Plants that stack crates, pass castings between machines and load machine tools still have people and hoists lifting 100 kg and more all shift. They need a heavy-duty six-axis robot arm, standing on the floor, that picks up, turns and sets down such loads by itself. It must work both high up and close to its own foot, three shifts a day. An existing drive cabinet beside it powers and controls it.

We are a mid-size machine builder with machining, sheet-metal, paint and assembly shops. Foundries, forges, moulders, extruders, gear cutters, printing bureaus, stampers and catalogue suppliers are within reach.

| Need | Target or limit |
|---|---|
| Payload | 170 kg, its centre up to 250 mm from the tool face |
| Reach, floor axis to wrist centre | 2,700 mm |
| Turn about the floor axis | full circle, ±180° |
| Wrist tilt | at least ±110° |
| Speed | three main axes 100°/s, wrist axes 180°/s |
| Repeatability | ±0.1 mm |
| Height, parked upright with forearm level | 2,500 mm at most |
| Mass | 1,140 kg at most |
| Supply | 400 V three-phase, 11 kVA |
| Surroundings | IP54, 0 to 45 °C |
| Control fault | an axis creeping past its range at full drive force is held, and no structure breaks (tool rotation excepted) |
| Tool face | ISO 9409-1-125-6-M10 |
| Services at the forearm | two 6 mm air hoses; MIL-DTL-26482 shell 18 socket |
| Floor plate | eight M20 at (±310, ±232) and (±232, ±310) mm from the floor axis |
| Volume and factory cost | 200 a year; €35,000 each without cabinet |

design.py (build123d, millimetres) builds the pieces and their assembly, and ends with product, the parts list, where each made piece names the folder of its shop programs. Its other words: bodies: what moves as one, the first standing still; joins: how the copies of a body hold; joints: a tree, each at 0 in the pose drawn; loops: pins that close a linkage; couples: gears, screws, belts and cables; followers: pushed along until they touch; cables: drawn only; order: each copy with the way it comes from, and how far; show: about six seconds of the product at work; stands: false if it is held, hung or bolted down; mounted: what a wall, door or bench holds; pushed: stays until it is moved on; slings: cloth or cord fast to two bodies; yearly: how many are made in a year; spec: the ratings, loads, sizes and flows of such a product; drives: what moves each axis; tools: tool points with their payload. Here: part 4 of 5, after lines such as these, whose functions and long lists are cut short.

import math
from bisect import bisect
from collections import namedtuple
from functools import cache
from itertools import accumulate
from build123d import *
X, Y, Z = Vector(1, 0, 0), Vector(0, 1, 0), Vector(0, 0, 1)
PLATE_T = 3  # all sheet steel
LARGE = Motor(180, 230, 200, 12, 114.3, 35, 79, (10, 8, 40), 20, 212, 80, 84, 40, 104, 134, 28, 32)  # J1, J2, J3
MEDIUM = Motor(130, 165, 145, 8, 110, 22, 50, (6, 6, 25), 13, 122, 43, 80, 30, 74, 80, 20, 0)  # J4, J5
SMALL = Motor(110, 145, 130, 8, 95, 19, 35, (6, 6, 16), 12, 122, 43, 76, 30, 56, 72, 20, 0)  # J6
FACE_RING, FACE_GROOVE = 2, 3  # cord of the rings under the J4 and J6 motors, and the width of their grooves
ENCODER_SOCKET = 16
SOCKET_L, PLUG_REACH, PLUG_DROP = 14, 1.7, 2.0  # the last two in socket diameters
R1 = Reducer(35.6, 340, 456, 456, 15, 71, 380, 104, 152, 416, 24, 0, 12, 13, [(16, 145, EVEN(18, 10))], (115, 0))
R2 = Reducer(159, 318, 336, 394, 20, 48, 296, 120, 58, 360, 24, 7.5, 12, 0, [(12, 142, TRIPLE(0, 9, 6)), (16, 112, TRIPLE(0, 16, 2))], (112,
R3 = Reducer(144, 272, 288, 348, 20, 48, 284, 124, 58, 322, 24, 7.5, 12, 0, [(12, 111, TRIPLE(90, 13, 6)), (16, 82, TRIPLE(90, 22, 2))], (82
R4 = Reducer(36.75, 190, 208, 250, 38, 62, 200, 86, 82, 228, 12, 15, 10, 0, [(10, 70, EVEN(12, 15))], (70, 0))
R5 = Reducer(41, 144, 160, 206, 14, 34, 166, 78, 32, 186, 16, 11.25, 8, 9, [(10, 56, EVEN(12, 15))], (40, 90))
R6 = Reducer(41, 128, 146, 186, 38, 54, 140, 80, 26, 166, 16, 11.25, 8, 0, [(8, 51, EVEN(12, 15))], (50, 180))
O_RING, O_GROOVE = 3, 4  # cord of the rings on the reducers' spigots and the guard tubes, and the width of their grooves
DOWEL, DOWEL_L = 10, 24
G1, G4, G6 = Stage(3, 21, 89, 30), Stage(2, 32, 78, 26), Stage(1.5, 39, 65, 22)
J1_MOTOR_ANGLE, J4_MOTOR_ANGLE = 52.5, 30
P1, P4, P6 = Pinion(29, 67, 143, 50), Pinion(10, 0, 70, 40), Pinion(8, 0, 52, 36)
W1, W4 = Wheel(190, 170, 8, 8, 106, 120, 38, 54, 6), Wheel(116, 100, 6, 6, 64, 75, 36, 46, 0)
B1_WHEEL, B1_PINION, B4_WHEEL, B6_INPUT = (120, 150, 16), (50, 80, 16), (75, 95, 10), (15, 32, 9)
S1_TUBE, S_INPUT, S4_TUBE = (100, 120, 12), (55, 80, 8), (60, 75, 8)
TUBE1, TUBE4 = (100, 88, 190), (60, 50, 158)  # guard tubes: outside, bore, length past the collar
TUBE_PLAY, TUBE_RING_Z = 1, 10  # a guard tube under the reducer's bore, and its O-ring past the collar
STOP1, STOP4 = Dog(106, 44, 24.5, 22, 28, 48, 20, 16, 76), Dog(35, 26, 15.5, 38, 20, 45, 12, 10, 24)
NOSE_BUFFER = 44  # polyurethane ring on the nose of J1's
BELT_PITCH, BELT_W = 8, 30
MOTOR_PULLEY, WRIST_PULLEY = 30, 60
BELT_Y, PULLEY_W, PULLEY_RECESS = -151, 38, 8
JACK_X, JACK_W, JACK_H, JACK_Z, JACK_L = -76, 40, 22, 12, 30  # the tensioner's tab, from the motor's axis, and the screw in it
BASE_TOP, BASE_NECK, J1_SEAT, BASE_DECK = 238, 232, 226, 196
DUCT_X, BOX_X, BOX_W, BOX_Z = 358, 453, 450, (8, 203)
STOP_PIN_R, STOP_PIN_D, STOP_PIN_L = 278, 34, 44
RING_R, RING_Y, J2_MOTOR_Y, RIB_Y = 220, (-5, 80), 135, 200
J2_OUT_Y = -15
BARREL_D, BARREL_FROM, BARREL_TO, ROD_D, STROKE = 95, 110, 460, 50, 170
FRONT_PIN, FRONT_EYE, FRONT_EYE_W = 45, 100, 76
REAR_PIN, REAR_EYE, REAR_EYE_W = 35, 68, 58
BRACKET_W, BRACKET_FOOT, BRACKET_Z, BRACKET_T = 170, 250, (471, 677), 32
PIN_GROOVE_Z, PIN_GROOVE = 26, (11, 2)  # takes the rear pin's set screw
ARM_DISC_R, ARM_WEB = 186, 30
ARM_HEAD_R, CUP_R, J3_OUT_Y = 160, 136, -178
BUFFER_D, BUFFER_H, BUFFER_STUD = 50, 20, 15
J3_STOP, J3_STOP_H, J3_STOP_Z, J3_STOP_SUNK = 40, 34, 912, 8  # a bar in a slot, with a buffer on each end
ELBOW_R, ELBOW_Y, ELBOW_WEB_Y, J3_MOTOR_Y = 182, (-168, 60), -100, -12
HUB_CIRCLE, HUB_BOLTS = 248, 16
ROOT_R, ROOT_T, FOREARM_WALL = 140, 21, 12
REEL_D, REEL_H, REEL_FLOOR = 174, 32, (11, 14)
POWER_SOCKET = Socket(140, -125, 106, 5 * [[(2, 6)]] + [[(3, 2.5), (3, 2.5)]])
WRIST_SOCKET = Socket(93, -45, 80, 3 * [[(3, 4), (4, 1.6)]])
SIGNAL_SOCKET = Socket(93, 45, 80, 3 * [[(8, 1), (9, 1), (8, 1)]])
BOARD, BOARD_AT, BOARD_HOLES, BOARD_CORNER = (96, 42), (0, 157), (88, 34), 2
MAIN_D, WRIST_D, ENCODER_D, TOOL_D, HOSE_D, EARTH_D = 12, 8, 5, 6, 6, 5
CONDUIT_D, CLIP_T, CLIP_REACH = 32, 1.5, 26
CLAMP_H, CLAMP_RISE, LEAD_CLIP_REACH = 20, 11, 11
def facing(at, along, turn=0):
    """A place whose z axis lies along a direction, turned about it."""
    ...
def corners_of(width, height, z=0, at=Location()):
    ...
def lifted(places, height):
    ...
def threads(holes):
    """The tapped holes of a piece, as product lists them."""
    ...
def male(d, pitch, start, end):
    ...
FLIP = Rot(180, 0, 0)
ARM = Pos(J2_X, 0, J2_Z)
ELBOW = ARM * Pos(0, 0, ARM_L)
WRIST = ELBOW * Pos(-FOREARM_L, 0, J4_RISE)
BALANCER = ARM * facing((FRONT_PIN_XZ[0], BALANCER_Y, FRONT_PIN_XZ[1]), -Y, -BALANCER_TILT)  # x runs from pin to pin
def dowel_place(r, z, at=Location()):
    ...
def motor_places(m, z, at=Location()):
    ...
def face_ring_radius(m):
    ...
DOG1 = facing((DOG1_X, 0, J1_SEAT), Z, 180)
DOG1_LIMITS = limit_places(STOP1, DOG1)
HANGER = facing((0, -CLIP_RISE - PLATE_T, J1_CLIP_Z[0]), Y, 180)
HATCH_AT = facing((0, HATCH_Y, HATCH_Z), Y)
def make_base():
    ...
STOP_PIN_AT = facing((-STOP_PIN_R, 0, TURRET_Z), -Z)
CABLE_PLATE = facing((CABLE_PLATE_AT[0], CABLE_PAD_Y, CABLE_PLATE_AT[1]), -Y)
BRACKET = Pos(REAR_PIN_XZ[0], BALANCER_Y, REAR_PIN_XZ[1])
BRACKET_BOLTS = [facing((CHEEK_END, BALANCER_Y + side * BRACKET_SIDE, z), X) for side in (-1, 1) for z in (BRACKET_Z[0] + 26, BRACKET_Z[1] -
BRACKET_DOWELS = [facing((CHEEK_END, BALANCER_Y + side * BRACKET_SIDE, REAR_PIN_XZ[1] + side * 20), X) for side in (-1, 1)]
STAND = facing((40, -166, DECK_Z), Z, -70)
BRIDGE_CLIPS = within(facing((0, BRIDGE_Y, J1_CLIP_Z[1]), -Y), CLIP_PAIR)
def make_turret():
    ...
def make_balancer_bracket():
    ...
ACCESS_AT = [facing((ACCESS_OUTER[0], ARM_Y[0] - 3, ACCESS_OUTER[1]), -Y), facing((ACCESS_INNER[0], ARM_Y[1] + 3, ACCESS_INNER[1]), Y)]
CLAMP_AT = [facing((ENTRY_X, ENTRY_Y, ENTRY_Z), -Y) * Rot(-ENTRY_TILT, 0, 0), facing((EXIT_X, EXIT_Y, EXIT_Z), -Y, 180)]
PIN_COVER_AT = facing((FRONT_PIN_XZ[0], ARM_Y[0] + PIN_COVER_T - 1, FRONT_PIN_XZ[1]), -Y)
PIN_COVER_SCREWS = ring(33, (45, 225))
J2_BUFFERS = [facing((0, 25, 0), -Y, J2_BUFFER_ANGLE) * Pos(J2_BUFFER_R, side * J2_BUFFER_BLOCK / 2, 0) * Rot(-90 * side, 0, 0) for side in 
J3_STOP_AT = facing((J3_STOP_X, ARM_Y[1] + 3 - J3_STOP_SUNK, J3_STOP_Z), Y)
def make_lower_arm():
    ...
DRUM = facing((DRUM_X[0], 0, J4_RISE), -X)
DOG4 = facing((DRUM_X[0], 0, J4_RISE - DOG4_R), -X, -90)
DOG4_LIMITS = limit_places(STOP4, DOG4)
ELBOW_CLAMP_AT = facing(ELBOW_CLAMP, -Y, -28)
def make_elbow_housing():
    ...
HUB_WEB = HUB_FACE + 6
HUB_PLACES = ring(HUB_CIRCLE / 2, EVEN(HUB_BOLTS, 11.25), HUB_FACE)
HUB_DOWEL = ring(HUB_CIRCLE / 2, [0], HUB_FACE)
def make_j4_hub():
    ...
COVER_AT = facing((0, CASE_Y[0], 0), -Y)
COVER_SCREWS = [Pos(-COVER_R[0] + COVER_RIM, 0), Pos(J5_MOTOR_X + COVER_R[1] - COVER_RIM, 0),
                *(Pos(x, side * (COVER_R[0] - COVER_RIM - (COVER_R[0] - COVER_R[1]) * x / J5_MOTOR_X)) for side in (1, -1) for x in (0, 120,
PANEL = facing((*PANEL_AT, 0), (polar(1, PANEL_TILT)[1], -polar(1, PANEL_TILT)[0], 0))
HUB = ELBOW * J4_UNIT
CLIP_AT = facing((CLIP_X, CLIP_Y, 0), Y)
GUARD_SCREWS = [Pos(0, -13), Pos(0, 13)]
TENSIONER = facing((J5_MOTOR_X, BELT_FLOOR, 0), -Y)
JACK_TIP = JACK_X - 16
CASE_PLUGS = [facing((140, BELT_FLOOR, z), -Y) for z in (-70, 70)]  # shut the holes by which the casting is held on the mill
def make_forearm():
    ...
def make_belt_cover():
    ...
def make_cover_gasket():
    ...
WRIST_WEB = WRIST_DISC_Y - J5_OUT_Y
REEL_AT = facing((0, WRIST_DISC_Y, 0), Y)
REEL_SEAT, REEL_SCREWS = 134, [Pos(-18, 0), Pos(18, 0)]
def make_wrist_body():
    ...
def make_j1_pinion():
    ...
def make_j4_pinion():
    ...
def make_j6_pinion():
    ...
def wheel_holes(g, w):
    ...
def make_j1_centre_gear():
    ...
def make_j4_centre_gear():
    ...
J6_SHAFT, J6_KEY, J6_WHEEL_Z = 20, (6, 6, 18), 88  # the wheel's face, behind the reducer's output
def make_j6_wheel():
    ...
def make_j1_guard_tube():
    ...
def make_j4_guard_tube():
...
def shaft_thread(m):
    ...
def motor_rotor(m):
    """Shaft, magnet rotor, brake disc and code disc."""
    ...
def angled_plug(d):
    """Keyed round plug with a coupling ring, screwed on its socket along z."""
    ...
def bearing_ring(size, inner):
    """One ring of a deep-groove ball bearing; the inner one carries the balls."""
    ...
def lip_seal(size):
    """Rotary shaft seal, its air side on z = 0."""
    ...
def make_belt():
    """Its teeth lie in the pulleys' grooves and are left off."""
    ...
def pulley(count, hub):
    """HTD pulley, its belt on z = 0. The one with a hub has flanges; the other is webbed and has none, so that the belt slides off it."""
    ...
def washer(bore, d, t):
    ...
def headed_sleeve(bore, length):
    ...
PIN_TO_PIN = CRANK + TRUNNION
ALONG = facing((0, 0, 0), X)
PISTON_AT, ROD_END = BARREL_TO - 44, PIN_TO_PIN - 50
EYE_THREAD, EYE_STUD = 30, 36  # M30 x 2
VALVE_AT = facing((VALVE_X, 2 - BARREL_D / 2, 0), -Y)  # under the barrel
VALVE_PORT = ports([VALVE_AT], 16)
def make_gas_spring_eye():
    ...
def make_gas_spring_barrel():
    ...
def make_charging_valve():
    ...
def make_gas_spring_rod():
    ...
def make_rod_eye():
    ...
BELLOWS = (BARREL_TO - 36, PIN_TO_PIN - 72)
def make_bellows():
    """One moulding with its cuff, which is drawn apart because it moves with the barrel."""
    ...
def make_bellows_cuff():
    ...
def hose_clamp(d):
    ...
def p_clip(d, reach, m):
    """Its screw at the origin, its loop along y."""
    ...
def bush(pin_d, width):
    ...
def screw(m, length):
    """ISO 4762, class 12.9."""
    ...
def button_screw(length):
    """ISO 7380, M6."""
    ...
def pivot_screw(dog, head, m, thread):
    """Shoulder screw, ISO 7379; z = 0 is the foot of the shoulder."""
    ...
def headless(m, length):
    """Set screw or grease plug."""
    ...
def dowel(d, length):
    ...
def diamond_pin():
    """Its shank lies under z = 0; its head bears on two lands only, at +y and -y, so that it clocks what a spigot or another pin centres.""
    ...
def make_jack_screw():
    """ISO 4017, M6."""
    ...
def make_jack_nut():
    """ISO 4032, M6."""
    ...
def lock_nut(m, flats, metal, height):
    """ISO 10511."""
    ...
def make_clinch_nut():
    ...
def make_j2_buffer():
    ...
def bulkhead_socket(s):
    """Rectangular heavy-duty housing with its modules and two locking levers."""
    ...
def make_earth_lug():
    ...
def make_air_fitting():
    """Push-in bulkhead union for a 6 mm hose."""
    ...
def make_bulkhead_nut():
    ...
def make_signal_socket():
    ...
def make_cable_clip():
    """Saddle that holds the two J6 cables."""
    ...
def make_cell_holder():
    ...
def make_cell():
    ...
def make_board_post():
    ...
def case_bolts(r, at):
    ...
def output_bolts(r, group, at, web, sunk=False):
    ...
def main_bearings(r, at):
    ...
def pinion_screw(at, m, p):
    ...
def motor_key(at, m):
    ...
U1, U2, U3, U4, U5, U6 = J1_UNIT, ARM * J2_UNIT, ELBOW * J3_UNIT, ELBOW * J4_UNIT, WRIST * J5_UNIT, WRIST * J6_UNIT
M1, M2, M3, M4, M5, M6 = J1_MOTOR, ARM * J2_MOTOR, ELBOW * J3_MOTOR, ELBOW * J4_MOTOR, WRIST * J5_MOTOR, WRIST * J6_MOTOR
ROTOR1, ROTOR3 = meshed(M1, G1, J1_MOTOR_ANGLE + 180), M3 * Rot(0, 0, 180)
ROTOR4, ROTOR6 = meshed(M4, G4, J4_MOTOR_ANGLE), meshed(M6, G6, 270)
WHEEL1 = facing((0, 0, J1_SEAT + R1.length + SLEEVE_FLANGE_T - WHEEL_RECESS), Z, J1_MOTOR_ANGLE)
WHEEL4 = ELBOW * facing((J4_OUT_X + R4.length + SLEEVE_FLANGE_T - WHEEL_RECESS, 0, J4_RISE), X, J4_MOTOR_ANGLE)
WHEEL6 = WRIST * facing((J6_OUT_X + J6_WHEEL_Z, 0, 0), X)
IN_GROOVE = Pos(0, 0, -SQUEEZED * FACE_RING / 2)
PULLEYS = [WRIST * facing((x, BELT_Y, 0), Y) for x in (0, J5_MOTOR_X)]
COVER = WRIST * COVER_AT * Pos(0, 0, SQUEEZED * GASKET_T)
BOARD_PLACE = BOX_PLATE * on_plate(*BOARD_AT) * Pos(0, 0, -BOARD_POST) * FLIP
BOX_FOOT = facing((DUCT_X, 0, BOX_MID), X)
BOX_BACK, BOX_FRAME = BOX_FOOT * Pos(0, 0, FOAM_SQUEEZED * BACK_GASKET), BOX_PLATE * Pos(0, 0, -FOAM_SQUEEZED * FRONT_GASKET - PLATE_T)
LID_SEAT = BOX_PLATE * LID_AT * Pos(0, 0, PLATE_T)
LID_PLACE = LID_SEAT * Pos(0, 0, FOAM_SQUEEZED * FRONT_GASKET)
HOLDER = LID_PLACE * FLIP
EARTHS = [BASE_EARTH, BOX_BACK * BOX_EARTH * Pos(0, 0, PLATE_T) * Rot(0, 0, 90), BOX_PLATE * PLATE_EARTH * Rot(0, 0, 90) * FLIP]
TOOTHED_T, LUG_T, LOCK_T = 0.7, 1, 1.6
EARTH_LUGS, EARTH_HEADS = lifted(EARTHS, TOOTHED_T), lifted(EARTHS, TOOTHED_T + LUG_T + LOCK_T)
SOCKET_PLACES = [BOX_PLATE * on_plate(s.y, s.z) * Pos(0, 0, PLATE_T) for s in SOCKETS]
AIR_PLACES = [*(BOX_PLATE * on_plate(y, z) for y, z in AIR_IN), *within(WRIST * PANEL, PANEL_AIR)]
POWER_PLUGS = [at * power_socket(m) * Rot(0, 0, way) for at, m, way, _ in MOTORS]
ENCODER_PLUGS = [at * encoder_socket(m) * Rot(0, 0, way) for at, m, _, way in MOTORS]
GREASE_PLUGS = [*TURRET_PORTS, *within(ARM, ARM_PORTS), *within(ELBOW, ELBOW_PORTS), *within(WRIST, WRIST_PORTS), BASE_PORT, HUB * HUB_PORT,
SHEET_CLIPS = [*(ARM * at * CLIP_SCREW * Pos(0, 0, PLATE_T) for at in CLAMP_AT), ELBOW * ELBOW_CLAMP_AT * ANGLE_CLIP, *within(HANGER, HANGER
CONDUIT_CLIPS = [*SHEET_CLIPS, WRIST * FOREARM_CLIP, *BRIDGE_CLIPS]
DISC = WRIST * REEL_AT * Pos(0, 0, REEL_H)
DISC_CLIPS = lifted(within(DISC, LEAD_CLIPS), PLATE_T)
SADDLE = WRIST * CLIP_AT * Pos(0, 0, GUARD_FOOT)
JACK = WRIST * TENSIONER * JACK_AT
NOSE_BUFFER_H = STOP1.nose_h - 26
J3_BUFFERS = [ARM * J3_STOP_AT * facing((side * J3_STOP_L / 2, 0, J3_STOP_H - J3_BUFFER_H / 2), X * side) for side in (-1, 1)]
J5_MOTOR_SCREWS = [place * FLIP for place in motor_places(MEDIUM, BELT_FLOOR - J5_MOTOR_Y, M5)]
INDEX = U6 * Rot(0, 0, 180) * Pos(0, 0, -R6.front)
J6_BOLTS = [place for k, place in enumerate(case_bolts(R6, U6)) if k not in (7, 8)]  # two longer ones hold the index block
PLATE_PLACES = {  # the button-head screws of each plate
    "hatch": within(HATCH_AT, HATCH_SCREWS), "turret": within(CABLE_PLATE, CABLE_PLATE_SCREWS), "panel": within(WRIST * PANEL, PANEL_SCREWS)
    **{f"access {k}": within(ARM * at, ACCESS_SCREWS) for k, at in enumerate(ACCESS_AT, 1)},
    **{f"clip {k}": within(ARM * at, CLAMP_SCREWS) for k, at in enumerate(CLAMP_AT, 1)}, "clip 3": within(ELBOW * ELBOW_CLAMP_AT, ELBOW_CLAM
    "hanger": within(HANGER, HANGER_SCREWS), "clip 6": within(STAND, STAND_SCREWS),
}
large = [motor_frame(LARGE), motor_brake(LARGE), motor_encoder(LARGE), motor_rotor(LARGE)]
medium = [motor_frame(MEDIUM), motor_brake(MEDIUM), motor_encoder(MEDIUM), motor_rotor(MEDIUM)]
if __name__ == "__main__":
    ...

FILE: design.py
    bearings = [main_bearing(r) for r in (R1, R2, R3, R4, R5, R6)]
    large_key, medium_key = parallel_key(LARGE.key), parallel_key(MEDIUM.key)
    large_plug, small_plug, encoder_plug = angled_plug(LARGE.socket), angled_plug(MEDIUM.socket), angled_plug(ENCODER_SOCKET)
    access_plate, clamp_plate, conduit_clip = make_access_plate(), make_clamp_plate(), p_clip(CONDUIT_D, CLIP_REACH, 5)
    air_fitting, bulkhead_nut, earth_lug, j3_buffer = make_air_fitting(), make_bulkhead_nut(), make_earth_lug(), make_j3_buffer()
    cell, board_post, j2_buffer, grease_plug = make_cell(), make_board_post(), make_j2_buffer(), headless(10, 8)
    input_seal, pulley_washer = lip_seal(S_INPUT), washer(6.4, 30, 3)
    clocking_pin, clip_nut, socket_nut, clinch_nut = diamond_pin(), lock_nut(5, 8, 4.7, 6.2), lock_nut(4, 7, 3.2, 5), make_clinch_nut()
    toothed_washer, lock_washer = washer(6.4, 11, TOOTHED_T), washer(6.1, 11.8, LOCK_T)
    washer_m8, washer_m10 = washer(8.4, 16, 1.6), washer(10.5, 20, 2)
    assembly = Compound(children=[
        # base
        Location() * make_base(),  # Base-1
        Pos(DUCT_X, 0, BOX_Z[1]) * FLIP * make_box_hood(),  # Box hood-1
        Pos(DUCT_X, 0, BOX_Z[0]) * make_box_floor(),  # Box floor-1
        BOX_BACK * make_box_back(),  # Box back-1
        BOX_FRAME * make_box_frame(),  # Box frame-1
        BOX_FOOT * make_box_gasket(),  # Box gasket-1
        BOX_FRAME * Pos(0, 0, PLATE_T) * make_plate_gasket(),  # Plate gasket-1
        *[BOX_FRAME * place * FLIP * clinch_nut for place in PLATE_SCREWS],  # Clinch nut
        *[place * toothed_washer for place in EARTHS],  # Earth toothed washer
        *[place * earth_lug for place in EARTH_LUGS],  # Earth lug
        *[place * lock_washer for place in lifted(EARTH_LUGS, LUG_T)],  # Earth lock washer
        EARTH_HEADS[0] * screw(6, 12),  # Earth screw-1
        *[place * screw(6, 8) for place in EARTH_HEADS[1:]],  # Box earth screw
        *[BOX_BACK * place * screw(6, 16) for place in lifted(BACK_SCREWS, PLATE_T)],  # Box screw, thread lock
        BOX_PLATE * make_connector_plate(),  # Connector plate-1
        *[BOX_PLATE * place * button_screw(16) for place in lifted(PLATE_SCREWS, PLATE_T)],  # Connector plate screw
        SOCKET_PLACES[0] * bulkhead_socket(POWER_SOCKET),  # Power socket-1
        SOCKET_PLACES[1] * bulkhead_socket(WRIST_SOCKET),  # Wrist power socket-1
        SOCKET_PLACES[2] * bulkhead_socket(SIGNAL_SOCKET),  # Signal socket-1
        *[BOX_PLATE * place * screw(4, 16) for place in lifted(SOCKET_SCREWS, PLATE_T + 5)],  # Socket screw
        *[BOX_PLATE * place * FLIP * socket_nut for place in SOCKET_SCREWS],  # Socket nut
        *[place * air_fitting for place in lifted(AIR_PLACES, PLATE_T)],  # Air fitting
        *[place * bulkhead_nut for place in lifted(AIR_PLACES, -5)],  # Bulkhead nut
        BOARD_PLACE * make_battery_board(),  # Battery board-1
        *[BOX_PLATE * place * FLIP * board_post for place in BOARD_SCREWS],  # Board post
        *[BOX_PLATE * place * screw(3, 8) for place in lifted(BOARD_SCREWS, PLATE_T)],  # Post screw
        *[place * screw(3, 6) for place in corners_of(*BOARD_HOLES, BOARD_T, BOARD_PLACE)],  # Board screw
        LID_SEAT * make_lid_gasket(),  # Lid gasket-1
        LID_PLACE * make_battery_lid(),  # Battery lid-1
        *[LID_PLACE * place * screw(4, 10) for place in lifted(LID_SCREWS, PLATE_T)],  # Lid screw
        HOLDER * make_cell_holder(),  # Cell holder-1
        *[HOLDER * place * screw(3, 5) for place in lifted(HOLDER_SCREWS, 2)],  # Holder screw
        *[HOLDER * facing((u, 0, 9.5), Y) * cell for u in (-8, 8)],  # Lithium cell
        HATCH_AT * make_hatch_plate(),  # Hatch plate-1
        *[place * button_screw(12) for places in PLATE_PLACES.values() for place in lifted(places, PLATE_T)],  # Plate screw, thread lock
        DOG1 * make_j1_stop_lever(),  # J1 stop lever-1
        DOG1 * Pos(STOP1.length, 0, STOP1.nose_h - NOSE_BUFFER_H) * washer(STOP1.nose - 0.4, NOSE_BUFFER, NOSE_BUFFER_H),  # J1 buffer-1
        DOG1 * pivot_screw(STOP1, 30, 16, 22),  # J1 lever pivot, thread lock-1
        *[place * screw(STOP1.limit, 25) for place in DOG1_LIMITS],  # J1 limit screw
        HANGER * make_clip_hanger(),  # Clip hanger-1
        STAND * make_clip_stand(),  # Clip stand-1
        # J1
        U1 * reducer_case(R1),  # J1 reducer case-1
        U1 * reducer_carrier(R1, TUBE1),  # J1 reducer carrier-1
        *[place * bearings[0] for place in main_bearings(R1, U1)],  # J1 main bearing
        U1 * Rot(0, 0, -J1_MOTOR_ANGLE) * input_sleeve(R1, W1),  # J1 reducer input-1
        U1 * Pos(0, 0, -o_ring_level(R1)) * bore_ring(R1.spigot),  # J1 O-ring-1
        *[place * screw(12, 65) for place in case_bolts(R1, U1)],  # J1 case bolt
        *[place * screw(16, 55) for place in output_bolts(R1, 0, U1, J1_SEAT - BASE_DECK)],  # J1 output bolt
        *[dowel_place(r, 0, at)[0] * clocking_pin for r, at in zip((R1, R2, R3, R4, R5, R6), (U1, U2, U3, U4, U5, U6))],  # Diamond pin
        Pos(0, 0, J1_SEAT) * make_j1_guard_tube(),  # J1 guard tube-1
        U1 * Pos(0, 0, -TUBE_RING_Z) * bore_ring(TUBE1[0] + TUBE_PLAY),  # J1 tube O-ring-1
        facing((0, 0, 405), -Z) * lip_seal(S1_TUBE),  # J1 tube seal-1
        WHEEL1 * make_j1_centre_gear(),  # J1 centre gear-1
        *[WHEEL1 * h.at * Pos(0, 0, -h.sink_depth) * screw(8, 30) for h in wheel_holes(G1, W1)],  # J1 gear screw, thread lock
        WHEEL1 * Pos(0, 0, W1.start) * bearing_ring(B1_WHEEL, True),  # J1 gear bearing inner ring-1
        WHEEL1 * Pos(0, 0, W1.start) * bearing_ring(B1_WHEEL, False),  # J1 gear bearing outer ring-1
        ROTOR1 * make_j1_pinion(),  # J1 pinion-1
        pinion_screw(ROTOR1, LARGE, P1) * screw(10, 70),  # J1 pinion screw, thread lock-1
        M1 * Pos(0, 0, -P1.step) * bearing_ring(B1_PINION, True),  # J1 pinion bearing inner ring-1
        M1 * Pos(0, 0, -P1.step) * bearing_ring(B1_PINION, False),  # J1 pinion bearing outer ring-1
        # turret, and the motors of J1, J2 and J3
        Location() * make_turret(),  # Turret-1
        STOP_PIN_AT * make_stop_pin(),  # Stop pin-1
        STOP_PIN_AT * Pos(0, 0, STOP_PIN_L - STOP_PIN_HOLE[0].sink_depth) * screw(10, 80),  # Stop pin bolt-1
        CABLE_PLATE * make_turret_cable_plate(),  # Turret cable plate-1
        *[place * large[0] for place in (M1, M2, M3)],  # Main motor stator
        *[place * large[1] for place in (M1, M2, M3)],  # Main motor brake
        *[place * large[2] for place in (M1, M2, M3)],  # Main motor encoder
        *[place * large[3] for place in (ROTOR1, M2, ROTOR3)],  # Main motor rotor
        *[motor_key(place, LARGE) * large_key for place in (ROTOR1, M2, ROTOR3)],  # Main motor key
        *[place * screw(12, 40) for at in (M1, M2, M3) for place in motor_places(LARGE, LARGE.flange_t, at)],  # Main motor bolt, thread sealant
        *[place * large_plug for place in POWER_PLUGS[:3]],  # Main power plug
        *[place * small_plug for place in POWER_PLUGS[3:]],  # Wrist power plug
        *[place * encoder_plug for place in ENCODER_PLUGS],  # Encoder plug
        *[place * grease_plug for place in GREASE_PLUGS],  # Grease plug
        # J2
        U2 * reducer_case(R2),  # J2 reducer case-1
        U2 * reducer_carrier(R2, collar=False),  # J2 reducer carrier-1
        *[place * bearings[1] for place in main_bearings(R2, U2)],  # J2 main bearing
        U2 * input_shaft(R2, J2_MOTOR_Y, J2_OUT_Y),  # J2 reducer input-1
        U2 * Pos(0, 0, -o_ring_level(R2)) * bore_ring(R2.spigot),  # J2 O-ring-1
        *[at * Pos(0, 0, -11) * FLIP * input_seal for at in (M2, M3)],  # Input seal
        *[draw_bolt(at) * screw(10, 40) for at in (M2, M3)],  # Draw bolt, thread lock
        *[place * screw(12, 50) for place in case_bolts(R2, U2)],  # J2 case bolt
        *[place * screw(12, 35) for place in output_bolts(R2, 0, U2, ARM_WEB, True)],  # J2 output bolt
        *[place * screw(16, 35) for place in output_bolts(R2, 1, U2, ARM_WEB, True)],  # J2 inner bolt
        # balancer
        BRACKET * make_balancer_bracket(),  # Balancer bracket-1
        *[place * screw(16, 60) for place in lifted(BRACKET_BOLTS, BRACKET_T)],  # Bracket bolt
        BRACKET_DOWELS[0] * Pos(0, 0, -DOWEL_L / 2) * dowel(DOWEL, DOWEL_L),  # Bracket dowel-1
        BRACKET_DOWELS[1] * clocking_pin,  # Diamond pin-7
        BALANCER * make_gas_spring_eye(),  # Gas spring eye-1
        BALANCER * make_gas_spring_barrel(),  # Gas spring barrel-1
        BALANCER * make_gas_spring_rod(),  # Gas spring rod-1
        BALANCER * VALVE_AT * make_charging_valve(),  # Charging valve-1
        BALANCER * make_rod_eye(),  # Rod eye-1
        BALANCER * make_bellows(),  # Bellows-1
        BALANCER * make_bellows_cuff(),  # Bellows cuff-1
        BALANCER * Pos(BELLOWS[0] + 18, 0) * ALONG * Rot(0, 0, -90) * hose_clamp(BARREL_D + 8),  # Front bellows clamp-1

        BALANCER * Pos(BELLOWS[1] - 10, 0) * ALONG * hose_clamp(ROD_D + 8),  # Rear bellows clamp-1
        BALANCER * bush(FRONT_PIN, FRONT_EYE_W),  # Front bush-1
        BALANCER * Pos(PIN_TO_PIN, 0) * bush(REAR_PIN, REAR_EYE_W),  # Rear bush-1
        ARM * PIN_COVER_AT * make_front_pin(),  # Front pin-1
        ARM * PIN_COVER_AT * make_pin_cover(),  # Pin cover-1
        *[ARM * PIN_COVER_AT * place * screw(6, 12) for place in lifted(PIN_COVER_SCREWS, PIN_COVER_WEB)],  # Pin cover screw, thread lock
        BRACKET * facing((0, BRACKET_W / 2, 0), Y) * make_rear_pin(),  # Rear pin-1
        BRACKET * facing((REAR_PIN / 2 - PIN_GROOVE[1] + 16, BRACKET_W / 2 - PIN_GROOVE_Z, 0), X) * headless(10, 16),  # Pin set screw, thread lock-1
        # lower arm
        ARM * make_lower_arm(),  # Lower arm-1
        *[ARM * place * access_plate for place in ACCESS_AT],  # Access plate
        *[ARM * place * clamp_plate for place in CLAMP_AT],  # Clamp plate
        *[place * conduit_clip for place in CONDUIT_CLIPS],  # Conduit clip
        *[place * screw(5, 12) for place in lifted(CONDUIT_CLIPS[:-2], 2 * CLIP_T)],  # Conduit clip screw
        *[place * screw(5, 12) for place in lifted(BRIDGE_CLIPS, 2 * CLIP_T)],  # Bridge clip screw, thread lock
        *[place * FLIP * clip_nut for place in lifted(SHEET_CLIPS, -PLATE_T)],  # Conduit clip nut
        *[ARM * place * j2_buffer for place in J2_BUFFERS],  # J2 buffer
        ARM * J3_STOP_AT * make_j3_stop_block(),  # J3 stop block-1
        *[place * j3_buffer for place in J3_BUFFERS],  # J3 buffer
        ARM * J3_STOP_AT * Pos(0, 0, J3_STOP_H - J3_STOP_HOLE[0].sink_depth) * screw(16, 35),  # J3 stop bolt-1
        # J3 and the elbow
        U3 * reducer_case(R3),  # J3 reducer case-1
        U3 * reducer_carrier(R3, collar=False),  # J3 reducer carrier-1
        *[place * bearings[2] for place in main_bearings(R3, U3)],  # J3 main bearing
        U3 * input_shaft(R3, J3_MOTOR_Y, J3_OUT_Y),  # J3 reducer input-1
        U3 * Pos(0, 0, -o_ring_level(R3)) * bore_ring(R3.spigot),  # J3 O-ring-1
        *[place * screw(12, 50) for place in case_bolts(R3, U3)],  # J3 case bolt
        *[place * screw(12, 35) for place in output_bolts(R3, 0, U3, ARM_WEB, True)],  # J3 output bolt
        *[place * screw(16, 35) for place in output_bolts(R3, 1, U3, ARM_WEB, True)],  # J3 inner bolt
        ELBOW * make_elbow_housing(),  # Elbow housing-1
        ELBOW * ELBOW_CLAMP_AT * make_elbow_clip_angle(),  # Elbow clip angle-1
        ELBOW * DOG4 * make_j4_stop_lever(),  # J4 stop lever-1
        ELBOW * DOG4 * pivot_screw(STOP4, 18, 10, 16),  # J4 lever pivot, thread lock-1
        *[ELBOW * place * screw(STOP4.limit, 16) for place in DOG4_LIMITS],  # J4 limit screw
        # J4
        U4 * reducer_case(R4),  # J4 reducer case-1
        U4 * reducer_carrier(R4, TUBE4),  # J4 reducer carrier-1
        *[place * bearings[3] for place in main_bearings(R4, U4)],  # J4 main bearing
        U4 * Rot(0, 0, -J4_MOTOR_ANGLE) * input_sleeve(R4, W4),  # J4 reducer input-1
        U4 * Pos(0, 0, -o_ring_level(R4)) * bore_ring(R4.spigot),  # J4 O-ring-1
        *[place * screw(10, 40) for place in case_bolts(R4, U4)],  # J4 case bolt
        *[place * screw(10, 45) for place in output_bolts(R4, 0, U4, HUB_WEB)],  # J4 output bolt
        U4 * FLIP * make_j4_guard_tube(),  # J4 guard tube-1
        U4 * Pos(0, 0, -TUBE_RING_Z) * bore_ring(TUBE4[0] + TUBE_PLAY),  # J4 tube O-ring-1
        ELBOW * DRUM * Pos(0, 0, -99) * lip_seal(S4_TUBE),  # J4 tube seal-1
        WHEEL4 * make_j4_centre_gear(),  # J4 centre gear-1
        *[WHEEL4 * h.at * screw(6, 30) for h in wheel_holes(G4, W4)],  # J4 gear screw, thread lock
        WHEEL4 * Pos(0, 0, W4.start) * bearing_ring(B4_WHEEL, True),  # J4 gear bearing inner ring-1
        WHEEL4 * Pos(0, 0, W4.start) * bearing_ring(B4_WHEEL, False),  # J4 gear bearing outer ring-1
        ROTOR4 * make_j4_pinion(),  # J4 pinion-1
        pinion_screw(ROTOR4, MEDIUM, P4) * screw(6, 25),  # J4 pinion screw, thread lock-1
        M4 * IN_GROOVE * o_ring(face_ring_radius(MEDIUM), FACE_RING),  # J4 motor O-ring-1
        M4 * medium[0],  # J4 motor stator-1
        M4 * medium[1],  # J4 motor brake-1
        M4 * medium[2],  # J4 motor encoder-1
        ROTOR4 * medium[3],  # J4 motor rotor-1
        *[place * medium_key for place in (motor_key(ROTOR4, MEDIUM), motor_key(M5, MEDIUM), U5 * key_place(J5_SHAFT, J5_KEY, J5_KEY_Z))],  # Wrist key
        *[place * screw(8, 25) for at, m in ((M4, MEDIUM), (M6, SMALL)) for place in motor_places(m, m.flange_t, at)],  # Wrist motor screw, thread sealant
        HUB * make_j4_hub(),  # J4 hub-1
        # forearm and J5
        WRIST * make_forearm(),  # Forearm-1
        *[HUB * place * washer_m10 for place in lifted(HUB_PLACES, ROOT_T)],  # Forearm washer
        *[HUB * place * screw(10, 40) for place in lifted(HUB_PLACES, ROOT_T + 2)],  # Forearm bolt
        *[WRIST * place * grease_plug for place in CASE_PLUGS],  # Belt case plug
        HUB * HUB_DOWEL[0] * clocking_pin,  # Diamond pin-8
        U5 * reducer_case(R5),  # J5 reducer case-1
        U5 * reducer_carrier(R5),  # J5 reducer carrier-1
        *[place * bearings[4] for place in main_bearings(R5, U5)],  # J5 main bearing
        U5 * make_j5_reducer_input(),  # J5 reducer input-1
        U5 * Pos(0, 0, -o_ring_level(R5)) * bore_ring(R5.spigot),  # J5 O-ring-1
        *[place * screw(8, 35) for place in case_bolts(R5, U5)],  # J5 case bolt
        *[place * screw(10, 35) for place in output_bolts(R5, 0, U5, WRIST_WEB)],  # J5 output bolt
        M5 * motor_frame(MEDIUM, True),  # J5 motor stator-1
        M5 * medium[1],  # J5 motor brake-1
        M5 * medium[2],  # J5 motor encoder-1
        M5 * medium[3],  # J5 motor rotor-1
        *[place * washer_m8 for place in J5_MOTOR_SCREWS[::3]],  # J5 motor washer
        *[place * screw(8, 30) for place in lifted(J5_MOTOR_SCREWS[::3], 1.6) + lifted(J5_MOTOR_SCREWS[1:3], PLATE_T)],  # J5 motor screw
        WRIST * TENSIONER * make_belt_tensioner(),  # Belt tensioner-1
        JACK * Pos(0, 0, JACK_TIP + JACK_L - JACK_X - PLATE_T) * make_jack_screw(),  # Jack screw-1
        JACK * make_jack_nut(),  # Jack nut-1
        PULLEYS[0] * pulley(WRIST_PULLEY, 0),  # Wrist pulley-1
        PULLEYS[1] * pulley(MOTOR_PULLEY, 19),  # Motor pulley-1
        PULLEYS[0] * make_belt(),  # Toothed belt-1
        *[place * FLIP * Pos(0, 0, PULLEY_W / 2 - PULLEY_RECESS) * pulley_washer for place in PULLEYS],  # Pulley washer
        *[place * FLIP * Pos(0, 0, PULLEY_W / 2 - PULLEY_RECESS + 3) * screw(6, 16) for place in PULLEYS],  # Pulley screw, thread lock
        WRIST * COVER_AT * make_cover_gasket(),  # Cover gasket-1
        COVER * make_belt_cover(),  # Belt cover-1
        *[COVER * place * screw(6, 20) for place in lifted(COVER_SCREWS, 6)],  # Cover screw
        WRIST * PANEL * make_service_panel(),  # Service panel-1
        WRIST * PANEL * PANEL_SOCKET * Pos(0, 0, PLATE_T) * make_signal_socket(),  # Tool socket-1
        *[WRIST * PANEL * place * screw(3, 6) for place in lifted(PANEL_SOCKET_SCREWS, PLATE_T + 3)],  # Tool socket screw
        WRIST * CLIP_AT * make_reel_guard(),  # Reel guard-1
        *[SADDLE * place * headed_sleeve(6.4, GUARD_FOOT - GUARD_SINK) for place in lifted(GUARD_SCREWS, -GUARD_SINK)],  # Guard sleeve
        *[SADDLE * place * screw(6, 20) for place in lifted(GUARD_SCREWS, SLEEVE_HEAD_T - GUARD_SINK)],  # Guard screw, thread lock
        SADDLE * make_cable_clip(),  # Cable clip-1
        SADDLE * Pos(0, 0, 8) * screw(6, 35),  # Clip screw, thread lock-1
        # wrist and J6
        WRIST * make_wrist_body(),  # Wrist body-1
        WRIST * REEL_AT * make_reel_hub(),  # Reel hub-1
        DISC * make_reel_disc(),  # Reel disc-1
        DISC_CLIPS[0] * p_clip(ENCODER_D, LEAD_CLIP_REACH, 4),  # Encoder lead clip-1
        DISC_CLIPS[1] * p_clip(WRIST_D, LEAD_CLIP_REACH, 4),  # Power lead clip-1
        *[place * screw(4, 6) for place in lifted(DISC_CLIPS, 2 * CLIP_T)],  # Lead clip screw, thread lock
        *[WRIST * REEL_AT * place * screw(6, 45) for place in lifted(REEL_SCREWS, REEL_H + PLATE_T)],  # Reel screw, thread lock
        U6 * reducer_case(R6),  # J6 reducer case-1
        U6 * reducer_carrier(R6),  # J6 reducer carrier-1
        *[place * bearings[5] for place in main_bearings(R6, U6)],  # J6 main bearing
        U6 * make_j6_reducer_input(),  # J6 reducer input-1
        U6 * Pos(0, 0, -o_ring_level(R6)) * bore_ring(R6.spigot),  # J6 O-ring-1
        *[place * screw(8, 30) for place in J6_BOLTS],  # J6 case bolt
        INDEX * make_j6_index_block(),  # J6 index block-1
        *[INDEX * place * screw(8, 50) for place in INDEX_PLACES],  # Index block bolt
        *[place * screw(8, 30) for place in output_bolts(R6, 0, U6, FLANGE_T, True)],  # J6 output bolt
        U6 * key_place(J6_SHAFT, J6_KEY, J6_KEY_Z) * parallel_key(J6_KEY),  # J6 wheel key-1
        WHEEL6 * make_j6_wheel(),  # J6 wheel-1
        WHEEL6 * Pos(0, 0, G6.width) * washer(J6_STEP + 0.1, 24, J6_BEARING_Z - J6_WHEEL_Z - G6.width),  # J6 wheel spacer-1
        U6 * Pos(0, 0, -J6_BEARING_Z) * FLIP * bearing_ring(B6_INPUT, True),  # J6 input bearing inner ring-1
        U6 * Pos(0, 0, -J6_BEARING_Z) * FLIP * bearing_ring(B6_INPUT, False),  # J6 input bearing outer ring-1
        ROTOR6 * make_j6_pinion(),  # J6 pinion-1
        pinion_screw(ROTOR6, SMALL, P6) * screw(6, 20),  # J6 pinion screw, thread lock-1
        M6 * IN_GROOVE * o_ring(face_ring_radius(SMALL), FACE_RING),  # J6 motor O-ring-1
        M6 * motor_frame(SMALL),  # J6 motor stator-1
        M6 * motor_brake(SMALL),  # J6 motor brake-1
        M6 * motor_encoder(SMALL),  # J6 motor encoder-1
        ROTOR6 * motor_rotor(SMALL),  # J6 motor rotor-1
        motor_key(ROTOR6, SMALL) * parallel_key(SMALL.key),  # J6 motor key-1
        U6 * make_tool_flange(),  # Tool flange-1
    ])


# ---------------------------------------------------------------- the product
YELLOW, BLACK, MOTOR_PAINT = "#f4d825 paint", "#242424 paint", "#16221a paint"


def made(name, material, finish, **more):
    return {name: {"folder": name.lower().replace(" ", "_"), "material": material, "finish": finish, **more}}


def bought(name, what, grams, finish="steel", material="alloy steel 42CrMo4", **more):
    return {name: {"bought": what, "grams": grams, "finish": finish, "material": material, **more}}


def screws(size, *names, finish="blackened steel"):
    return {name: {"bought": size, "finish": finish} for name in names}


def ring_piece(name, bore, cord):
    return bought(name, f"O-ring {bore:g} x {cord} NBR", round((bore + cord) * cord ** 2 / 320, 1), "black rubber", "rubber NBR")


def reducer_pieces(j, r, what, grams, input_threads=()):
    what, (case, carrier, race, shaft) = f"{what}, {r.ratio} to 1", grams
    return {**bought(f"{j} reducer case", what, case, YELLOW), **bought(f"{j} reducer carrier", what, carrier, threads=threads(reducer_threads(r))),
            **bought(f"{j} main bearing", what, race, material="bearing steel 100Cr6"), **bought(f"{j} reducer input", what, shaft, threads=threads(input_threads)),
            **ring_piece(f"{j} O-ring", r.spigot - 2 * O_RING, O_RING)}


def motor_pieces(name, m, what, kg, flange=()):
    return {**bought(f"{name} motor stator", what, kg * 560, MOTOR_PAINT, threads=threads(flange)),
            **bought(f"{name} motor brake", what, kg * 190, MOTOR_PAINT, threads=socket_thread(power_socket(m), m.socket)),
            **bought(f"{name} motor encoder", what, kg * 20, MOTOR_PAINT, "aluminium A380", threads=socket_thread(encoder_socket(m), ENCODER_SOCKET)),
            **bought(f"{name} motor rotor", what, kg * 230, threads=threads(shaft_thread(m)))}


def bearing_pieces(name, number, size, grams):
    what = f"deep-groove ball bearing {number}, {size[0]} x {size[1]} x {size[2]}"
    return {k: v for part in ("inner", "outer") for k, v in bought(f"{name} {part} ring", what, grams / 2, material="bearing steel 100Cr6").items()}


def seal_piece(name, size, grams):
    return bought(name, f"rotary shaft seal {size[0]} x {size[1]} x {size[2]}, type A, FKM", grams, "black rubber", "rubber FKM")


def plug_piece(name, d, what, grams):
    return bought(name, f"keyed angled round plug M{d} x 1, {what}", grams, "black plastic", "PA6-GF30", threads=[{"male": False, "d": d, "pitch": 1, "from": [0, 0, 2], "to": [0, 0, SOCKET_L]}])


def female(d, pitch, length):
    return [{"male": False, "d": d, "pitch": pitch, "from": [0, 0, 0], "to": [0, 0, length]}]


def along_x(is_male, start, end):
    return [{"male": is_male, "d": EYE_THREAD, "pitch": 2, "from": [start, 0, 0], "to": [end, 0, 0]}]


def stud(d, pitch, length):
    return male(d, pitch, (0, 0, 0), (0, 0, -length))


SERVO = "rated at 1500 rpm, 3000 rpm at most, 400 V, with shaft seal, 24 V brake coil and 23-bit absolute encoder"
GAS_SPRING = f"nitrogen gas spring balancer, rod {ROD_D}, stroke {STROKE}, 30 kN extended, 42 kN at the end of its stroke"
BOOT = f"rod bellows {BARREL_D} / {ROD_D}, 250 long, stroke {STROKE}"
HOUSING = "bulkhead housing with levers and flange gasket, IP65"
PIECES = {
    **made("Base", "ductile iron", YELLOW), **made("Turret", "ductile iron", YELLOW), **made("Balancer bracket", "ductile iron", YELLOW),
    **made("Lower arm", "ductile iron", YELLOW), **made("Elbow housing", "ductile iron", YELLOW), **made("J4 hub", "ductile iron", YELLOW),
    **made("Forearm", "aluminium A356", YELLOW),  # the foundry treats it to T6 before it is machined
    **made("Belt cover", "aluminium A356", YELLOW), **made("Wrist body", "ductile iron", YELLOW),
    **made("Tool flange", "alloy steel 42CrMo4", "blackened steel"), **made("Cover gasket", "rubber NBR", "#d8bd20 rubber"),
    **{k: v for name in ("J1 pinion", "J4 pinion", "J6 pinion", "J1 centre gear", "J4 centre gear", "J6 wheel") for k, v in made(name, "case-hardening steel 16MnCr5", "steel").items()},
    **made("J1 guard tube", "steel C45", "steel"), **made("J4 guard tube", "steel C45", "steel"),
    **made("Front pin", "alloy steel 42CrMo4", "steel"), **made("Rear pin", "alloy steel 42CrMo4", "steel"), **made("Pin cover", "mild steel S235", YELLOW),
    **made("Stop pin", "alloy steel 42CrMo4", "blackened steel"), **made("J1 stop lever", "alloy steel 42CrMo4", "blackened steel"),
    **made("J4 stop lever", "alloy steel 42CrMo4", "blackened steel"), **made("J3 stop block", "alloy steel 42CrMo4", "blackened steel"), **made("J3 buffer", "TPU", "#c9d49a rubber"),
    **made("Reel hub", "acetal (POM)", "black plastic"), **made("Reel guard", "PA12", "black plastic"), **made("Belt tensioner", "steel DC01", "zinc steel"),
    **made("Box back", "steel DC01", YELLOW), **made("Box frame", "steel DC01", YELLOW),
    **{k: v for name in GASKETS for k, v in made(name.replace("_", " ").capitalize(), "foam", "black rubber").items()},  # closed-cell EPDM
    **made("Box hood", "steel DC01", YELLOW), **made("Box floor", "steel DC01", YELLOW), **made("Elbow clip angle", "steel DC01", BLACK),
    **made("Clip stand", "steel DC01", BLACK), **made("Clip hanger", "steel DC01", BLACK), **made("J6 index block", "steel C45", "blackened steel"), **made("Battery board", "FR4", "green plastic"),
    **{k: v for name in FLATS for k, v in made(name.replace("_", " ").capitalize(), "steel DC01", BLACK).items()},
    **reducer_pieces("J1", R1, "hollow cycloidal reducer 400C, 3900 N m, tilting moment 24500 N m", (34000, 46000, 2900, 6400), sleeve_threads(R1, W1)),
    **reducer_pieces("J2", R2, "cycloidal reducer 700N, 7000 N m, tilting moment 15000 N m, momentary 30000", (20000, 44000, 1300, 1400)),
    **reducer_pieces("J3", R3, "cycloidal reducer 500N, 4900 N m, tilting moment 11000 N m", (18500, 35000, 1000, 1700)),
    **reducer_pieces("J4", R4, "hollow cycloidal reducer 120C, 1170 N m, tilting moment 3900 N m, momentary 7800", (7600, 10400, 420, 1600), sleeve_threads(R4, W4)),
    **reducer_pieces("J5", R5, "sealed cycloidal reducer 100N, 1000 N m, tilting moment 2800 N m", (4200, 7400, 230, 440), J5_SHAFT_THREAD),
    **reducer_pieces("J6", R6, "cycloidal reducer 60N, 600 N m, tilting moment 2000 N m", (3700, 5400, 150, 360)),
    **motor_pieces("Main", LARGE, f"AC servo motor 180 frame, 7.5 kW, 48 N m, brake 72 N m, {SERVO}", 33),
    **motor_pieces("J4", MEDIUM, f"AC servo motor 130 frame, 2.3 kW, 15 N m, brake 20 N m, {SERVO}", 11),
    **motor_pieces("J5", MEDIUM, f"AC servo motor 130 frame, tapped flange, 2.3 kW, 15 N m, brake 20 N m, {SERVO}", 11, flange_threads(MEDIUM)),
    **motor_pieces("J6", SMALL, f"AC servo motor 110 frame, 1.2 kW, 7.6 N m, brake 12 N m, {SERVO}", 7),
    **bearing_pieces("J1 gear bearing", 61824, B1_WHEEL, 560), **bearing_pieces("J1 pinion bearing", "6010-2RS", B1_PINION, 260),
    **bearing_pieces("J4 gear bearing", 61815, B4_WHEEL, 150), **bearing_pieces("J6 input bearing", 6002, B6_INPUT, 30),
    **seal_piece("J1 tube seal", S1_TUBE, 70), **seal_piece("Input seal", S_INPUT, 42), **seal_piece("J4 tube seal", S4_TUBE, 38),
    **ring_piece("J1 tube O-ring", TUBE1[0] - 5, O_RING), **ring_piece("J4 tube O-ring", TUBE4[0] - 5, O_RING),
    **{k: v for j, m in (("J4", MEDIUM), ("J6", SMALL)) for k, v in ring_piece(f"{j} motor O-ring", 2 * face_ring_radius(m) - FACE_RING, FACE_RING).items()},
    **bought("Main motor key", "parallel key DIN 6885 A 10 x 8 x 40", 24), **bought("Wrist key", "parallel key DIN 6885 A 6 x 6 x 25", 7),
    **bought("J6 wheel key", "parallel key DIN 6885 A 6 x 6 x 18", 5), **bought("J6 motor key", "parallel key DIN 6885 A 6 x 6 x 16", 4),
    **bought("Wrist pulley", f"steel timing pulley HTD 8M, {WRIST_PULLEY} teeth, {BELT_W} mm belt, webbed, no flanges, bore 22, keyway", 2400),
    **bought("Motor pulley", f"steel timing pulley HTD 8M, {MOTOR_PULLEY} teeth, {BELT_W} mm belt, flanged, bore 22, keyway", 1250),
    **bought("Toothed belt", f"high-power timing belt HTD 8M, 8 mm pitch, {BELT_W} wide, endless, 912 long, 114 teeth, working pull 1400 N", 150, "black rubber", "rubber", flexible=True),
    **bought("Pulley washer", "shaft end washer 6.4 x 30 x 3", 16), **bought("Diamond pin", "diamond locating pin, head 10 g6, shank 10 m6, 24 long, hardened", 12),
    **bought("Guard sleeve", "headed compression limiter for M6, 6.4 x 9 x 7, head 12 x 1.5", 3, "zinc steel", "mild steel S235"),
    **bought("J6 wheel spacer", "spacer ring 18 x 24 x 4", 6), **bought("Earth toothed washer", "toothed lock washer M6, DIN 6797 A, 6.4 x 11 x 0.7", 0.4, "zinc steel", "spring steel"),
    **bought("Earth lock washer", "spring lock washer M6, DIN 127 B, 6.1 x 11.8 x 1.6", 1, "zinc steel", "spring steel"),
    **bought("Gas spring barrel", GAS_SPRING, 10200, BLACK, threads=along_x(False, BARREL_FROM, BARREL_FROM + EYE_STUD + 3) + threads(VALVE_PORT)),
    **bought("Charging valve", "nitrogen charging and bleed valve with cap, M10 x 1, 350 bar", 18, threads=stud(10, 1, 8)),
    **bought("Gas spring rod", GAS_SPRING, 2800, "chrome", threads=along_x(False, ROD_END, ROD_END - EYE_STUD - 3)),
    **bought("Gas spring eye", "cylinder eye, bore 50, stud M30 x 2", 5500, YELLOW, threads=along_x(True, BARREL_FROM, BARREL_FROM + EYE_STUD)),
    **bought("Rod eye", "rod eye, bore 40, stud M30 x 2", 1550, threads=along_x(True, ROD_END, ROD_END - EYE_STUD)),
    **bought("Bellows", BOOT, 150, "#262626 rubber", "rubber CR"), **bought("Bellows cuff", BOOT, 50, "#262626 rubber", "rubber CR"),
    **bought("Front bellows clamp", "worm-drive hose clip 90-110", 45, "stainless steel", "stainless steel 304"),
    **bought("Rear bellows clamp", "worm-drive hose clip 50-70", 30, "stainless steel", "stainless steel 304"),
    **bought("Front bush", "self-lubricating bronze bush 45 x 50, cut to 76", 240, "bronze", "phosphor bronze"), **bought("Rear bush", "self-lubricating bronze bush 35 x 40, cut to 58", 150, "bronze", "phosphor bronze"),
    **bought("J2 buffer", f"polyurethane stop buffer {BUFFER_D} x {BUFFER_H}, stud M10", 90, "black rubber", "TPU", threads=stud(10, 1.5, BUFFER_STUD)),
    **bought("J1 buffer", f"polyurethane spring tube {STOP1.nose} x {NOSE_BUFFER}, 92 Shore A, cut to {NOSE_BUFFER_H}", 24, "black rubber", "TPU"),
    **bought("J1 lever pivot, thread lock", "shoulder screw ISO 7379 20 x 25 M16", 160, "blackened steel", threads=stud(16, 2, 22)),
    **bought("J4 lever pivot, thread lock", "shoulder screw ISO 7379 12 x 16 M10", 38, "blackened steel", threads=stud(10, 1.5, 16)),
    **{k: v for name in ("Grease plug", "Belt case plug") for k, v in bought(name, "taper screw plug DIN906 M10x1", 4, YELLOW, threads=stud(10, 1, 8)).items()},
    **plug_piece("Main power plug", LARGE.socket, "motor and brake, 46 A", 160), **plug_piece("Wrist power plug", MEDIUM.socket, "motor and brake, 23 A", 80),
    **plug_piece("Encoder plug", ENCODER_SOCKET, "encoder, 7 poles", 45),
    **bought("Power socket", f"heavy-duty modular connector 24B, 10 x 70 A + 6 x 16 A + PE, 500 V, {HOUSING}", 520, "aluminium", "aluminium A380"),
    **bought("Wrist power socket", f"heavy-duty modular connector 10B, 9 x 40 A + 12 x 10 A + PE, 500 V, {HOUSING}", 300, "aluminium", "aluminium A380"),
    **bought("Signal socket", f"heavy-duty modular connector 10B, 75 x 4 A + screen, 50 V, {HOUSING}", 260, "aluminium", "aluminium A380"),
    **bought("Tool socket", "circular connector MIL-DTL-26482, square flange, shell 18, 11 poles, sealed back", 45, "aluminium", "aluminium 6061-T6"),
    **bought("Air fitting", "push-in bulkhead union 6 mm, M14 x 1", 32, "stainless steel", "stainless steel 303", threads=stud(AIR_THREAD, 1, 18)),
    **bought("Bulkhead nut", "panel nut M14 x 1", 6, "stainless steel", "stainless steel 303", threads=female(AIR_THREAD, 1, 5)),
    **bought("Board post", "hexagon standoff M3 x 12", 2, "brass", "brass C360", threads=female(3, 0.5, BOARD_POST)),
    **bought("Cell holder", "battery holder 2 x AA, common minus and a plus lead for each cell", 14, "black plastic", "PP"),
    **bought("Lithium cell", "primary lithium cell ER14505, 3.6 V", 18, "blue plastic", "stainless steel 304"),
    **bought("Conduit clip", "rubber-lined P-clip 32 mm, band 14", 22, "zinc steel", "steel DC01"), **bought("Earth lug", "crimp ring terminal M6, 6 mm2", 4, "copper", "copper"),
    **bought("Cable clip", f"twin cable clamp block, {WRIST_D} and {ENCODER_D} mm", 20, "black plastic", "PP"),
    **bought("Power lead clip", f"P-clip {WRIST_D} mm, band 12", 5, "zinc steel", "steel DC01"), **bought("Encoder lead clip", f"P-clip {ENCODER_D} mm, band 12", 4, "zinc steel", "steel DC01"),
    **screws("ISO4762 M16x60", "Bracket bolt", finish=YELLOW), **screws("ISO4762 M16x55", "J1 output bolt"), **screws("ISO4762 M16x35", "J3 stop bolt"), **screws("ISO4762 M10x80", "Stop pin bolt"),
    **screws("ISO4762 M16x35", "J2 inner bolt", "J3 inner bolt", finish=YELLOW), **screws("ISO4762 M12x35", "J2 output bolt", "J3 output bolt", finish=YELLOW),
    **screws("ISO4762 M12x65", "J1 case bolt"), **screws("ISO4762 M12x50", "J2 case bolt", "J3 case bolt", finish=YELLOW),
    **screws("ISO4762 M12x40", "Main motor bolt, thread sealant"),
    **screws("ISO4762 M10x70", "J1 pinion screw, thread lock"), **screws("ISO4762 M10x45", "J4 output bolt"), **screws("ISO4762 M10x40", "J4 case bolt", "Draw bolt, thread lock"),
    **screws("ISO4762 M10x40", "Forearm bolt", finish=YELLOW), **screws("ISO4762 M10x35", "J5 output bolt"),

    **screws("ISO4762 M8x30", "J6 case bolt", finish=YELLOW), **screws("ISO4762 M8x50", "Index block bolt"), **screws("ISO4762 M8x30", "J6 output bolt", "J5 motor screw", "J1 gear screw, thread lock"),
    **screws("ISO4762 M8x35", "J5 case bolt"), **screws("ISO4762 M8x25", "Wrist motor screw, thread sealant"), **screws("ISO4017 M6x30", "Jack screw"), **screws("ISO4032 M6", "Jack nut"),
    **screws("ISO4762 M6x45", "Reel screw, thread lock"), **screws("ISO4762 M6x30", "J4 gear screw, thread lock"), **screws("ISO4762 M6x35", "Clip screw, thread lock"),
    **screws("ISO4762 M6x20", "Cover screw", finish=YELLOW), **screws("ISO4762 M6x20", "J6 pinion screw, thread lock", "Guard screw, thread lock"),
    **screws("ISO4762 M6x25", "J4 pinion screw, thread lock"), **screws("ISO4762 M6x16", "Box screw, thread lock", "Pulley screw, thread lock"), **screws("ISO4762 M6x12", "Pin cover screw, thread lock"),
    **screws("ISO7380 M6x12", "Plate screw, thread lock", finish="zinc steel"), **screws("ISO7380 M6x16", "Connector plate screw", finish="zinc steel"),
    **screws("ISO4762 M4x16", "Socket screw", finish="zinc steel"), **screws("ISO4762 M4x10", "Lid screw", finish="zinc steel"), **screws("ISO4762 M4x6", "Lead clip screw, thread lock", finish="zinc steel"),
    **screws("ISO4762 M6x12", "Earth screw", finish="zinc steel"), **screws("ISO4762 M6x8", "Box earth screw", finish="zinc steel"), **screws("ISO4762 M5x12", "Conduit clip screw", "Bridge clip screw, thread lock", finish="zinc steel"),
    **screws("ISO4762 M3x8", "Post screw"), **screws("ISO4762 M3x6", "Board screw", "Tool socket screw", finish="zinc steel"), **screws("ISO4762 M3x5", "Holder screw"),
    **screws("ISO4026 M10x16", "Pin set screw, thread lock"), **screws("ISO2338 10x24", "Bracket dowel", finish="steel"), **screws("ISO7040 M5", "Conduit clip nut", finish="zinc steel"),
    **screws("ISO4762 M16x25", "J1 limit screw", finish=YELLOW), **screws("ISO4762 M10x16", "J4 limit screw"), **screws("ISO10511 M4", "Socket nut", finish="zinc steel"),
    **screws("CLINCH M6", "Clinch nut", finish="zinc steel"), **screws("ISO7089 M10", "Forearm washer", finish=YELLOW), **screws("ISO7089 M8", "J5 motor washer"),
}


def c(name, first=1, last=None):
    """Copies of a piece by number."""
    return [f"{name}-{k}" for k in range(first, (last or first) + 1)]


def one(*names):
    return [f"{name}-1" for name in names]


def case_side(j, r):
    return [*one(f"{j} reducer case", f"{j} O-ring"), *c(f"{j} main bearing", 1, 2), *c(f"{j} case bolt", 1, r.count - len(INDEX_PLACES) * (r is R6))]


def output_side(j, r, k):
    return [f"{j} reducer carrier-1", f"Diamond pin-{k}", *c(f"{j} output bolt", 1, len(r.bolts[0][2])), *(c(f"{j} inner bolt", 1, 6) if len(r.bolts) > 1 else [])]


def motor(name, k=1):
    return [f"{name} motor {part}-{k}" for part in ("stator", "brake", "encoder")]


def reducer_unit(j, with_input=True):
    return [*one(f"{j} reducer case", f"{j} reducer carrier"), *one(f"{j} reducer input") * with_input, *c(f"{j} main bearing", 1, 2)]


def bearing(name):
    return one(f"{name} inner ring", f"{name} outer ring")


def clip(k):
    return [f"Conduit clip-{k}", f"Conduit clip screw-{k}", f"Conduit clip nut-{k}"]


def plate_screws(*plates):
    owners = [name for name, places in PLATE_PLACES.items() for _ in places]
    return [f"Plate screw, thread lock-{k}" for k, name in enumerate(owners, 1) if name in plates]


BODIES = {
    "base": ["Base-1"],
    "J1 stop": one("J1 stop lever", "J1 buffer"),
    "turret": [*one("Turret", "Stop pin", "Stop pin bolt", "Turret cable plate", "J1 tube seal", "J1 gear bearing outer ring", "J1 pinion bearing outer ring", "Input seal",
                    "Balancer bracket", "Rear pin", "Pin set screw, thread lock"), *case_side("J1", R1), *case_side("J2", R2), *motor("Main", 1), *motor("Main", 2), *c("Main motor bolt, thread sealant", 1, 8),
               *c("Main power plug", 1, 2), *c("Encoder plug", 1, 2), *c("Grease plug", 1, 4), *c("Bracket bolt", 1, 4), "Bracket dowel-1", "Diamond pin-7",
               "Clip stand-1", *clip(6), *c("Conduit clip", 8, 9), *c("Bridge clip screw, thread lock", 1, 2), *plate_screws("turret", "clip 6")],
    "J1 gear": [*one("J1 reducer input", "J1 centre gear", "J1 gear bearing inner ring"), *c("J1 gear screw, thread lock", 1, W1.count)],
    "J1 rotor": one("Main motor rotor", "Main motor key", "J1 pinion", "J1 pinion screw, thread lock", "J1 pinion bearing inner ring"),
    "J2 rotor": ["Main motor rotor-2", "Main motor key-2", "J2 reducer input-1", "Draw bolt, thread lock-1"],
    "lower arm": [*one("Lower arm", "Front pin", "Pin cover", "J3 stop block", "J3 stop bolt"), *output_side("J2", R2, 2), *output_side("J3", R3, 3), *c("Pin cover screw, thread lock", 1, 2), *c("Access plate", 1, 2),
                  *c("Clamp plate", 1, 2), *c("J2 buffer", 1, 2), *c("J3 buffer", 1, 2), *plate_screws("access 1", "access 2", "clip 1", "clip 2"), *c("Grease plug", 5, 6), *clip(1), *clip(2)],
    "balancer barrel": one("Gas spring eye", "Gas spring barrel", "Charging valve", "Front bush", "Front bellows clamp", "Bellows cuff"),
    "balancer rod": one("Gas spring rod", "Rod eye", "Rear bush", "Bellows", "Rear bellows clamp"),
    "elbow": [*one("Elbow housing", "Elbow clip angle", "J4 lever pivot, thread lock", "J4 motor O-ring", "J4 tube seal", "J4 gear bearing outer ring", "Wrist power plug"), "Input seal-2", "Main power plug-3",
              *case_side("J3", R3), *case_side("J4", R4), *motor("Main", 3), *motor("J4"), *c("Main motor bolt, thread sealant", 9, 12), *c("Wrist motor screw, thread sealant", 1, 4), *c("Encoder plug", 3, 4),
              *c("J4 limit screw", 1, 2), *c("Grease plug", 7, 11), *plate_screws("clip 3"), *clip(3)],
    "J3 rotor": ["Main motor rotor-3", "Main motor key-3", "J3 reducer input-1", "Draw bolt, thread lock-2"],
    "J4 stop": one("J4 stop lever"),
    "J4 gear": [*one("J4 reducer input", "J4 centre gear", "J4 gear bearing inner ring"), *c("J4 gear screw, thread lock", 1, W4.count)],
    "J4 rotor": one("J4 motor rotor", "Wrist key", "J4 pinion", "J4 pinion screw, thread lock"),
    "forearm": [*one("Forearm", "J4 hub", "J4 guard tube", "J4 tube O-ring", "Toothed belt", "Cover gasket", "Belt cover", "Service panel", "Tool socket", "Cable clip", "Clip screw, thread lock"),
                "Diamond pin-8", "Wrist power plug-2", "Encoder plug-5", *output_side("J4", R4, 4), *case_side("J5", R5), *motor("J5"), *c("Forearm bolt", 1, HUB_BOLTS), *c("J5 motor screw", 1, 4),
                *c("Cover screw", 1, len(COVER_SCREWS)), *c("Tool socket screw", 1, 4), *c("Air fitting", 3, 4), *c("Bulkhead nut", 3, 4), *plate_screws("panel"),
                *c("Forearm washer", 1, HUB_BOLTS), *c("J5 motor washer", 1, 2), *c("Belt case plug", 1, 2), *one("Belt tensioner", "Jack screw", "Jack nut", "Reel guard"),
                *c("Guard sleeve", 1, 2), *c("Guard screw, thread lock", 1, 2), *clip(7)[:2], "Grease plug-15"],
    "J5 input": [*one("J5 reducer input", "Wrist pulley", "Pulley washer", "Pulley screw, thread lock"), "Wrist key-3"],
    "J5 rotor": [*one("J5 motor rotor", "Motor pulley"), "Wrist key-2", "Pulley washer-2", "Pulley screw, thread lock-2"],
    "wrist": [*one("Wrist body", "Reel hub", "Reel disc", "J6 motor O-ring", "J6 input bearing outer ring"), "Wrist power plug-3", "Encoder plug-6", *output_side("J5", R5, 5), *case_side("J6", R6),
              *motor("J6"), *c("Reel screw, thread lock", 1, 2), *c("Wrist motor screw, thread sealant", 5, 8), *c("Grease plug", 12, 13), "J6 index block-1", *c("Index block bolt", 1, 2),
              *one("Encoder lead clip", "Power lead clip"), *c("Lead clip screw, thread lock", 1, 2)],
    "J6 input": one("J6 reducer input", "J6 wheel", "J6 wheel key", "J6 wheel spacer", "J6 input bearing inner ring"),
    "J6 rotor": one("J6 motor rotor", "J6 motor key", "J6 pinion", "J6 pinion screw, thread lock"),
    "flange": ["Tool flange-1", "Grease plug-16", *output_side("J6", R6, 6)],
}


def hinge(name, on, moves, at, axis, limits=None):
    return {"name": name, "type": "hinge", "on": on, "moves": moves, "at": list(at.position), "axis": list(axis), **({"range": limits} if limits else {})}


def spinning(name, on, at, axis):
    return hinge(name, on, name, at, axis)


def through_reducer(follows, j, r):
    return {"follows": follows, "drive": j, "ratio": r.ratio, "between": one(f"{j} reducer input", f"{j} reducer carrier"), "unit": True}


def through_spurs(j, wheel_joint, wheel, g):
    return {"follows": f"{j} rotor", "drive": wheel_joint, "ratio": -g.wheel / g.pinion, "between": one(f"{j} pinion", wheel)}


def drive(j, name, k, rated, peak, speed):
    return {"joint": j, "by": [f"{name} motor stator-{k}", f"{name} motor rotor-{k}"], "rated": rated, "peak": peak, "speed": speed, "brake": True}


def put(copies, way=None, travel=150):
    copies = [copies] if isinstance(copies, str) else copies
    return {"put": copies, "from": list(way), "travel": travel} if way is not None else {"put": copies}


def outward(place):
    return Plane(place).z_dir


def each(copies, places, travel=60):
    return [put(copy, outward(place), travel) for copy, place in zip(copies, places)]


def group(name, *steps):
    return {"group": name, "steps": list(steps)}


def keyed(key, rotor):
    return put(key, Plane(rotor).x_dir, 30)


def plugged(k):
    power = f"Main power plug-{k}" if k < 4 else f"Wrist power plug-{k - 3}"
    return each([power, f"Encoder plug-{k}"], [POWER_PLUGS[k - 1], ENCODER_PLUGS[k - 1]], 18)


def motor_unit(name, k=1):
    return put([*motor(name, k), f"{name} motor rotor-{k}"])


def clipped(k):
    at = SHEET_CLIPS[k - 1]
    return each(clip(k), [at, at, at * FLIP])


def earthed(k, screw_copy):
    return [put(copy, outward(EARTHS[k - 1]), 30) for copy in (f"Earth toothed washer-{k}", f"Earth lug-{k}", f"Earth lock washer-{k}", screw_copy)]


PANEL_WAY, AFT = outward(PANEL), Plane(BALANCER).x_dir
ORDER = [
    group("J1 reducer", put(reducer_unit("J1")), put("J1 O-ring-1", Z), put("Diamond pin-1", -Z), put("J1 centre gear-1", Z), put(c("J1 gear screw, thread lock", 1, W1.count), Z), put(bearing("J1 gear bearing"), Z)),
    group("turret", put("Turret-1"), put("J1 tube seal-1", -Z), put("@J1 reducer", -Z, 200), put(c("J1 case bolt", 1, R1.count), -Z), put("Stop pin-1", -Z), put("Stop pin bolt-1", -Z)),
    # the base stands on trestles until the J1 output bolts and the conduits' clips are in from below
    put("Base-1"), put(["J1 guard tube-1", *c("J1 limit screw", 1, 2)], Z, 250), put("J1 tube O-ring-1", Z, 250), put("J1 stop lever-1", Z), put("J1 buffer-1", Z), put("J1 lever pivot, thread lock-1", Z),
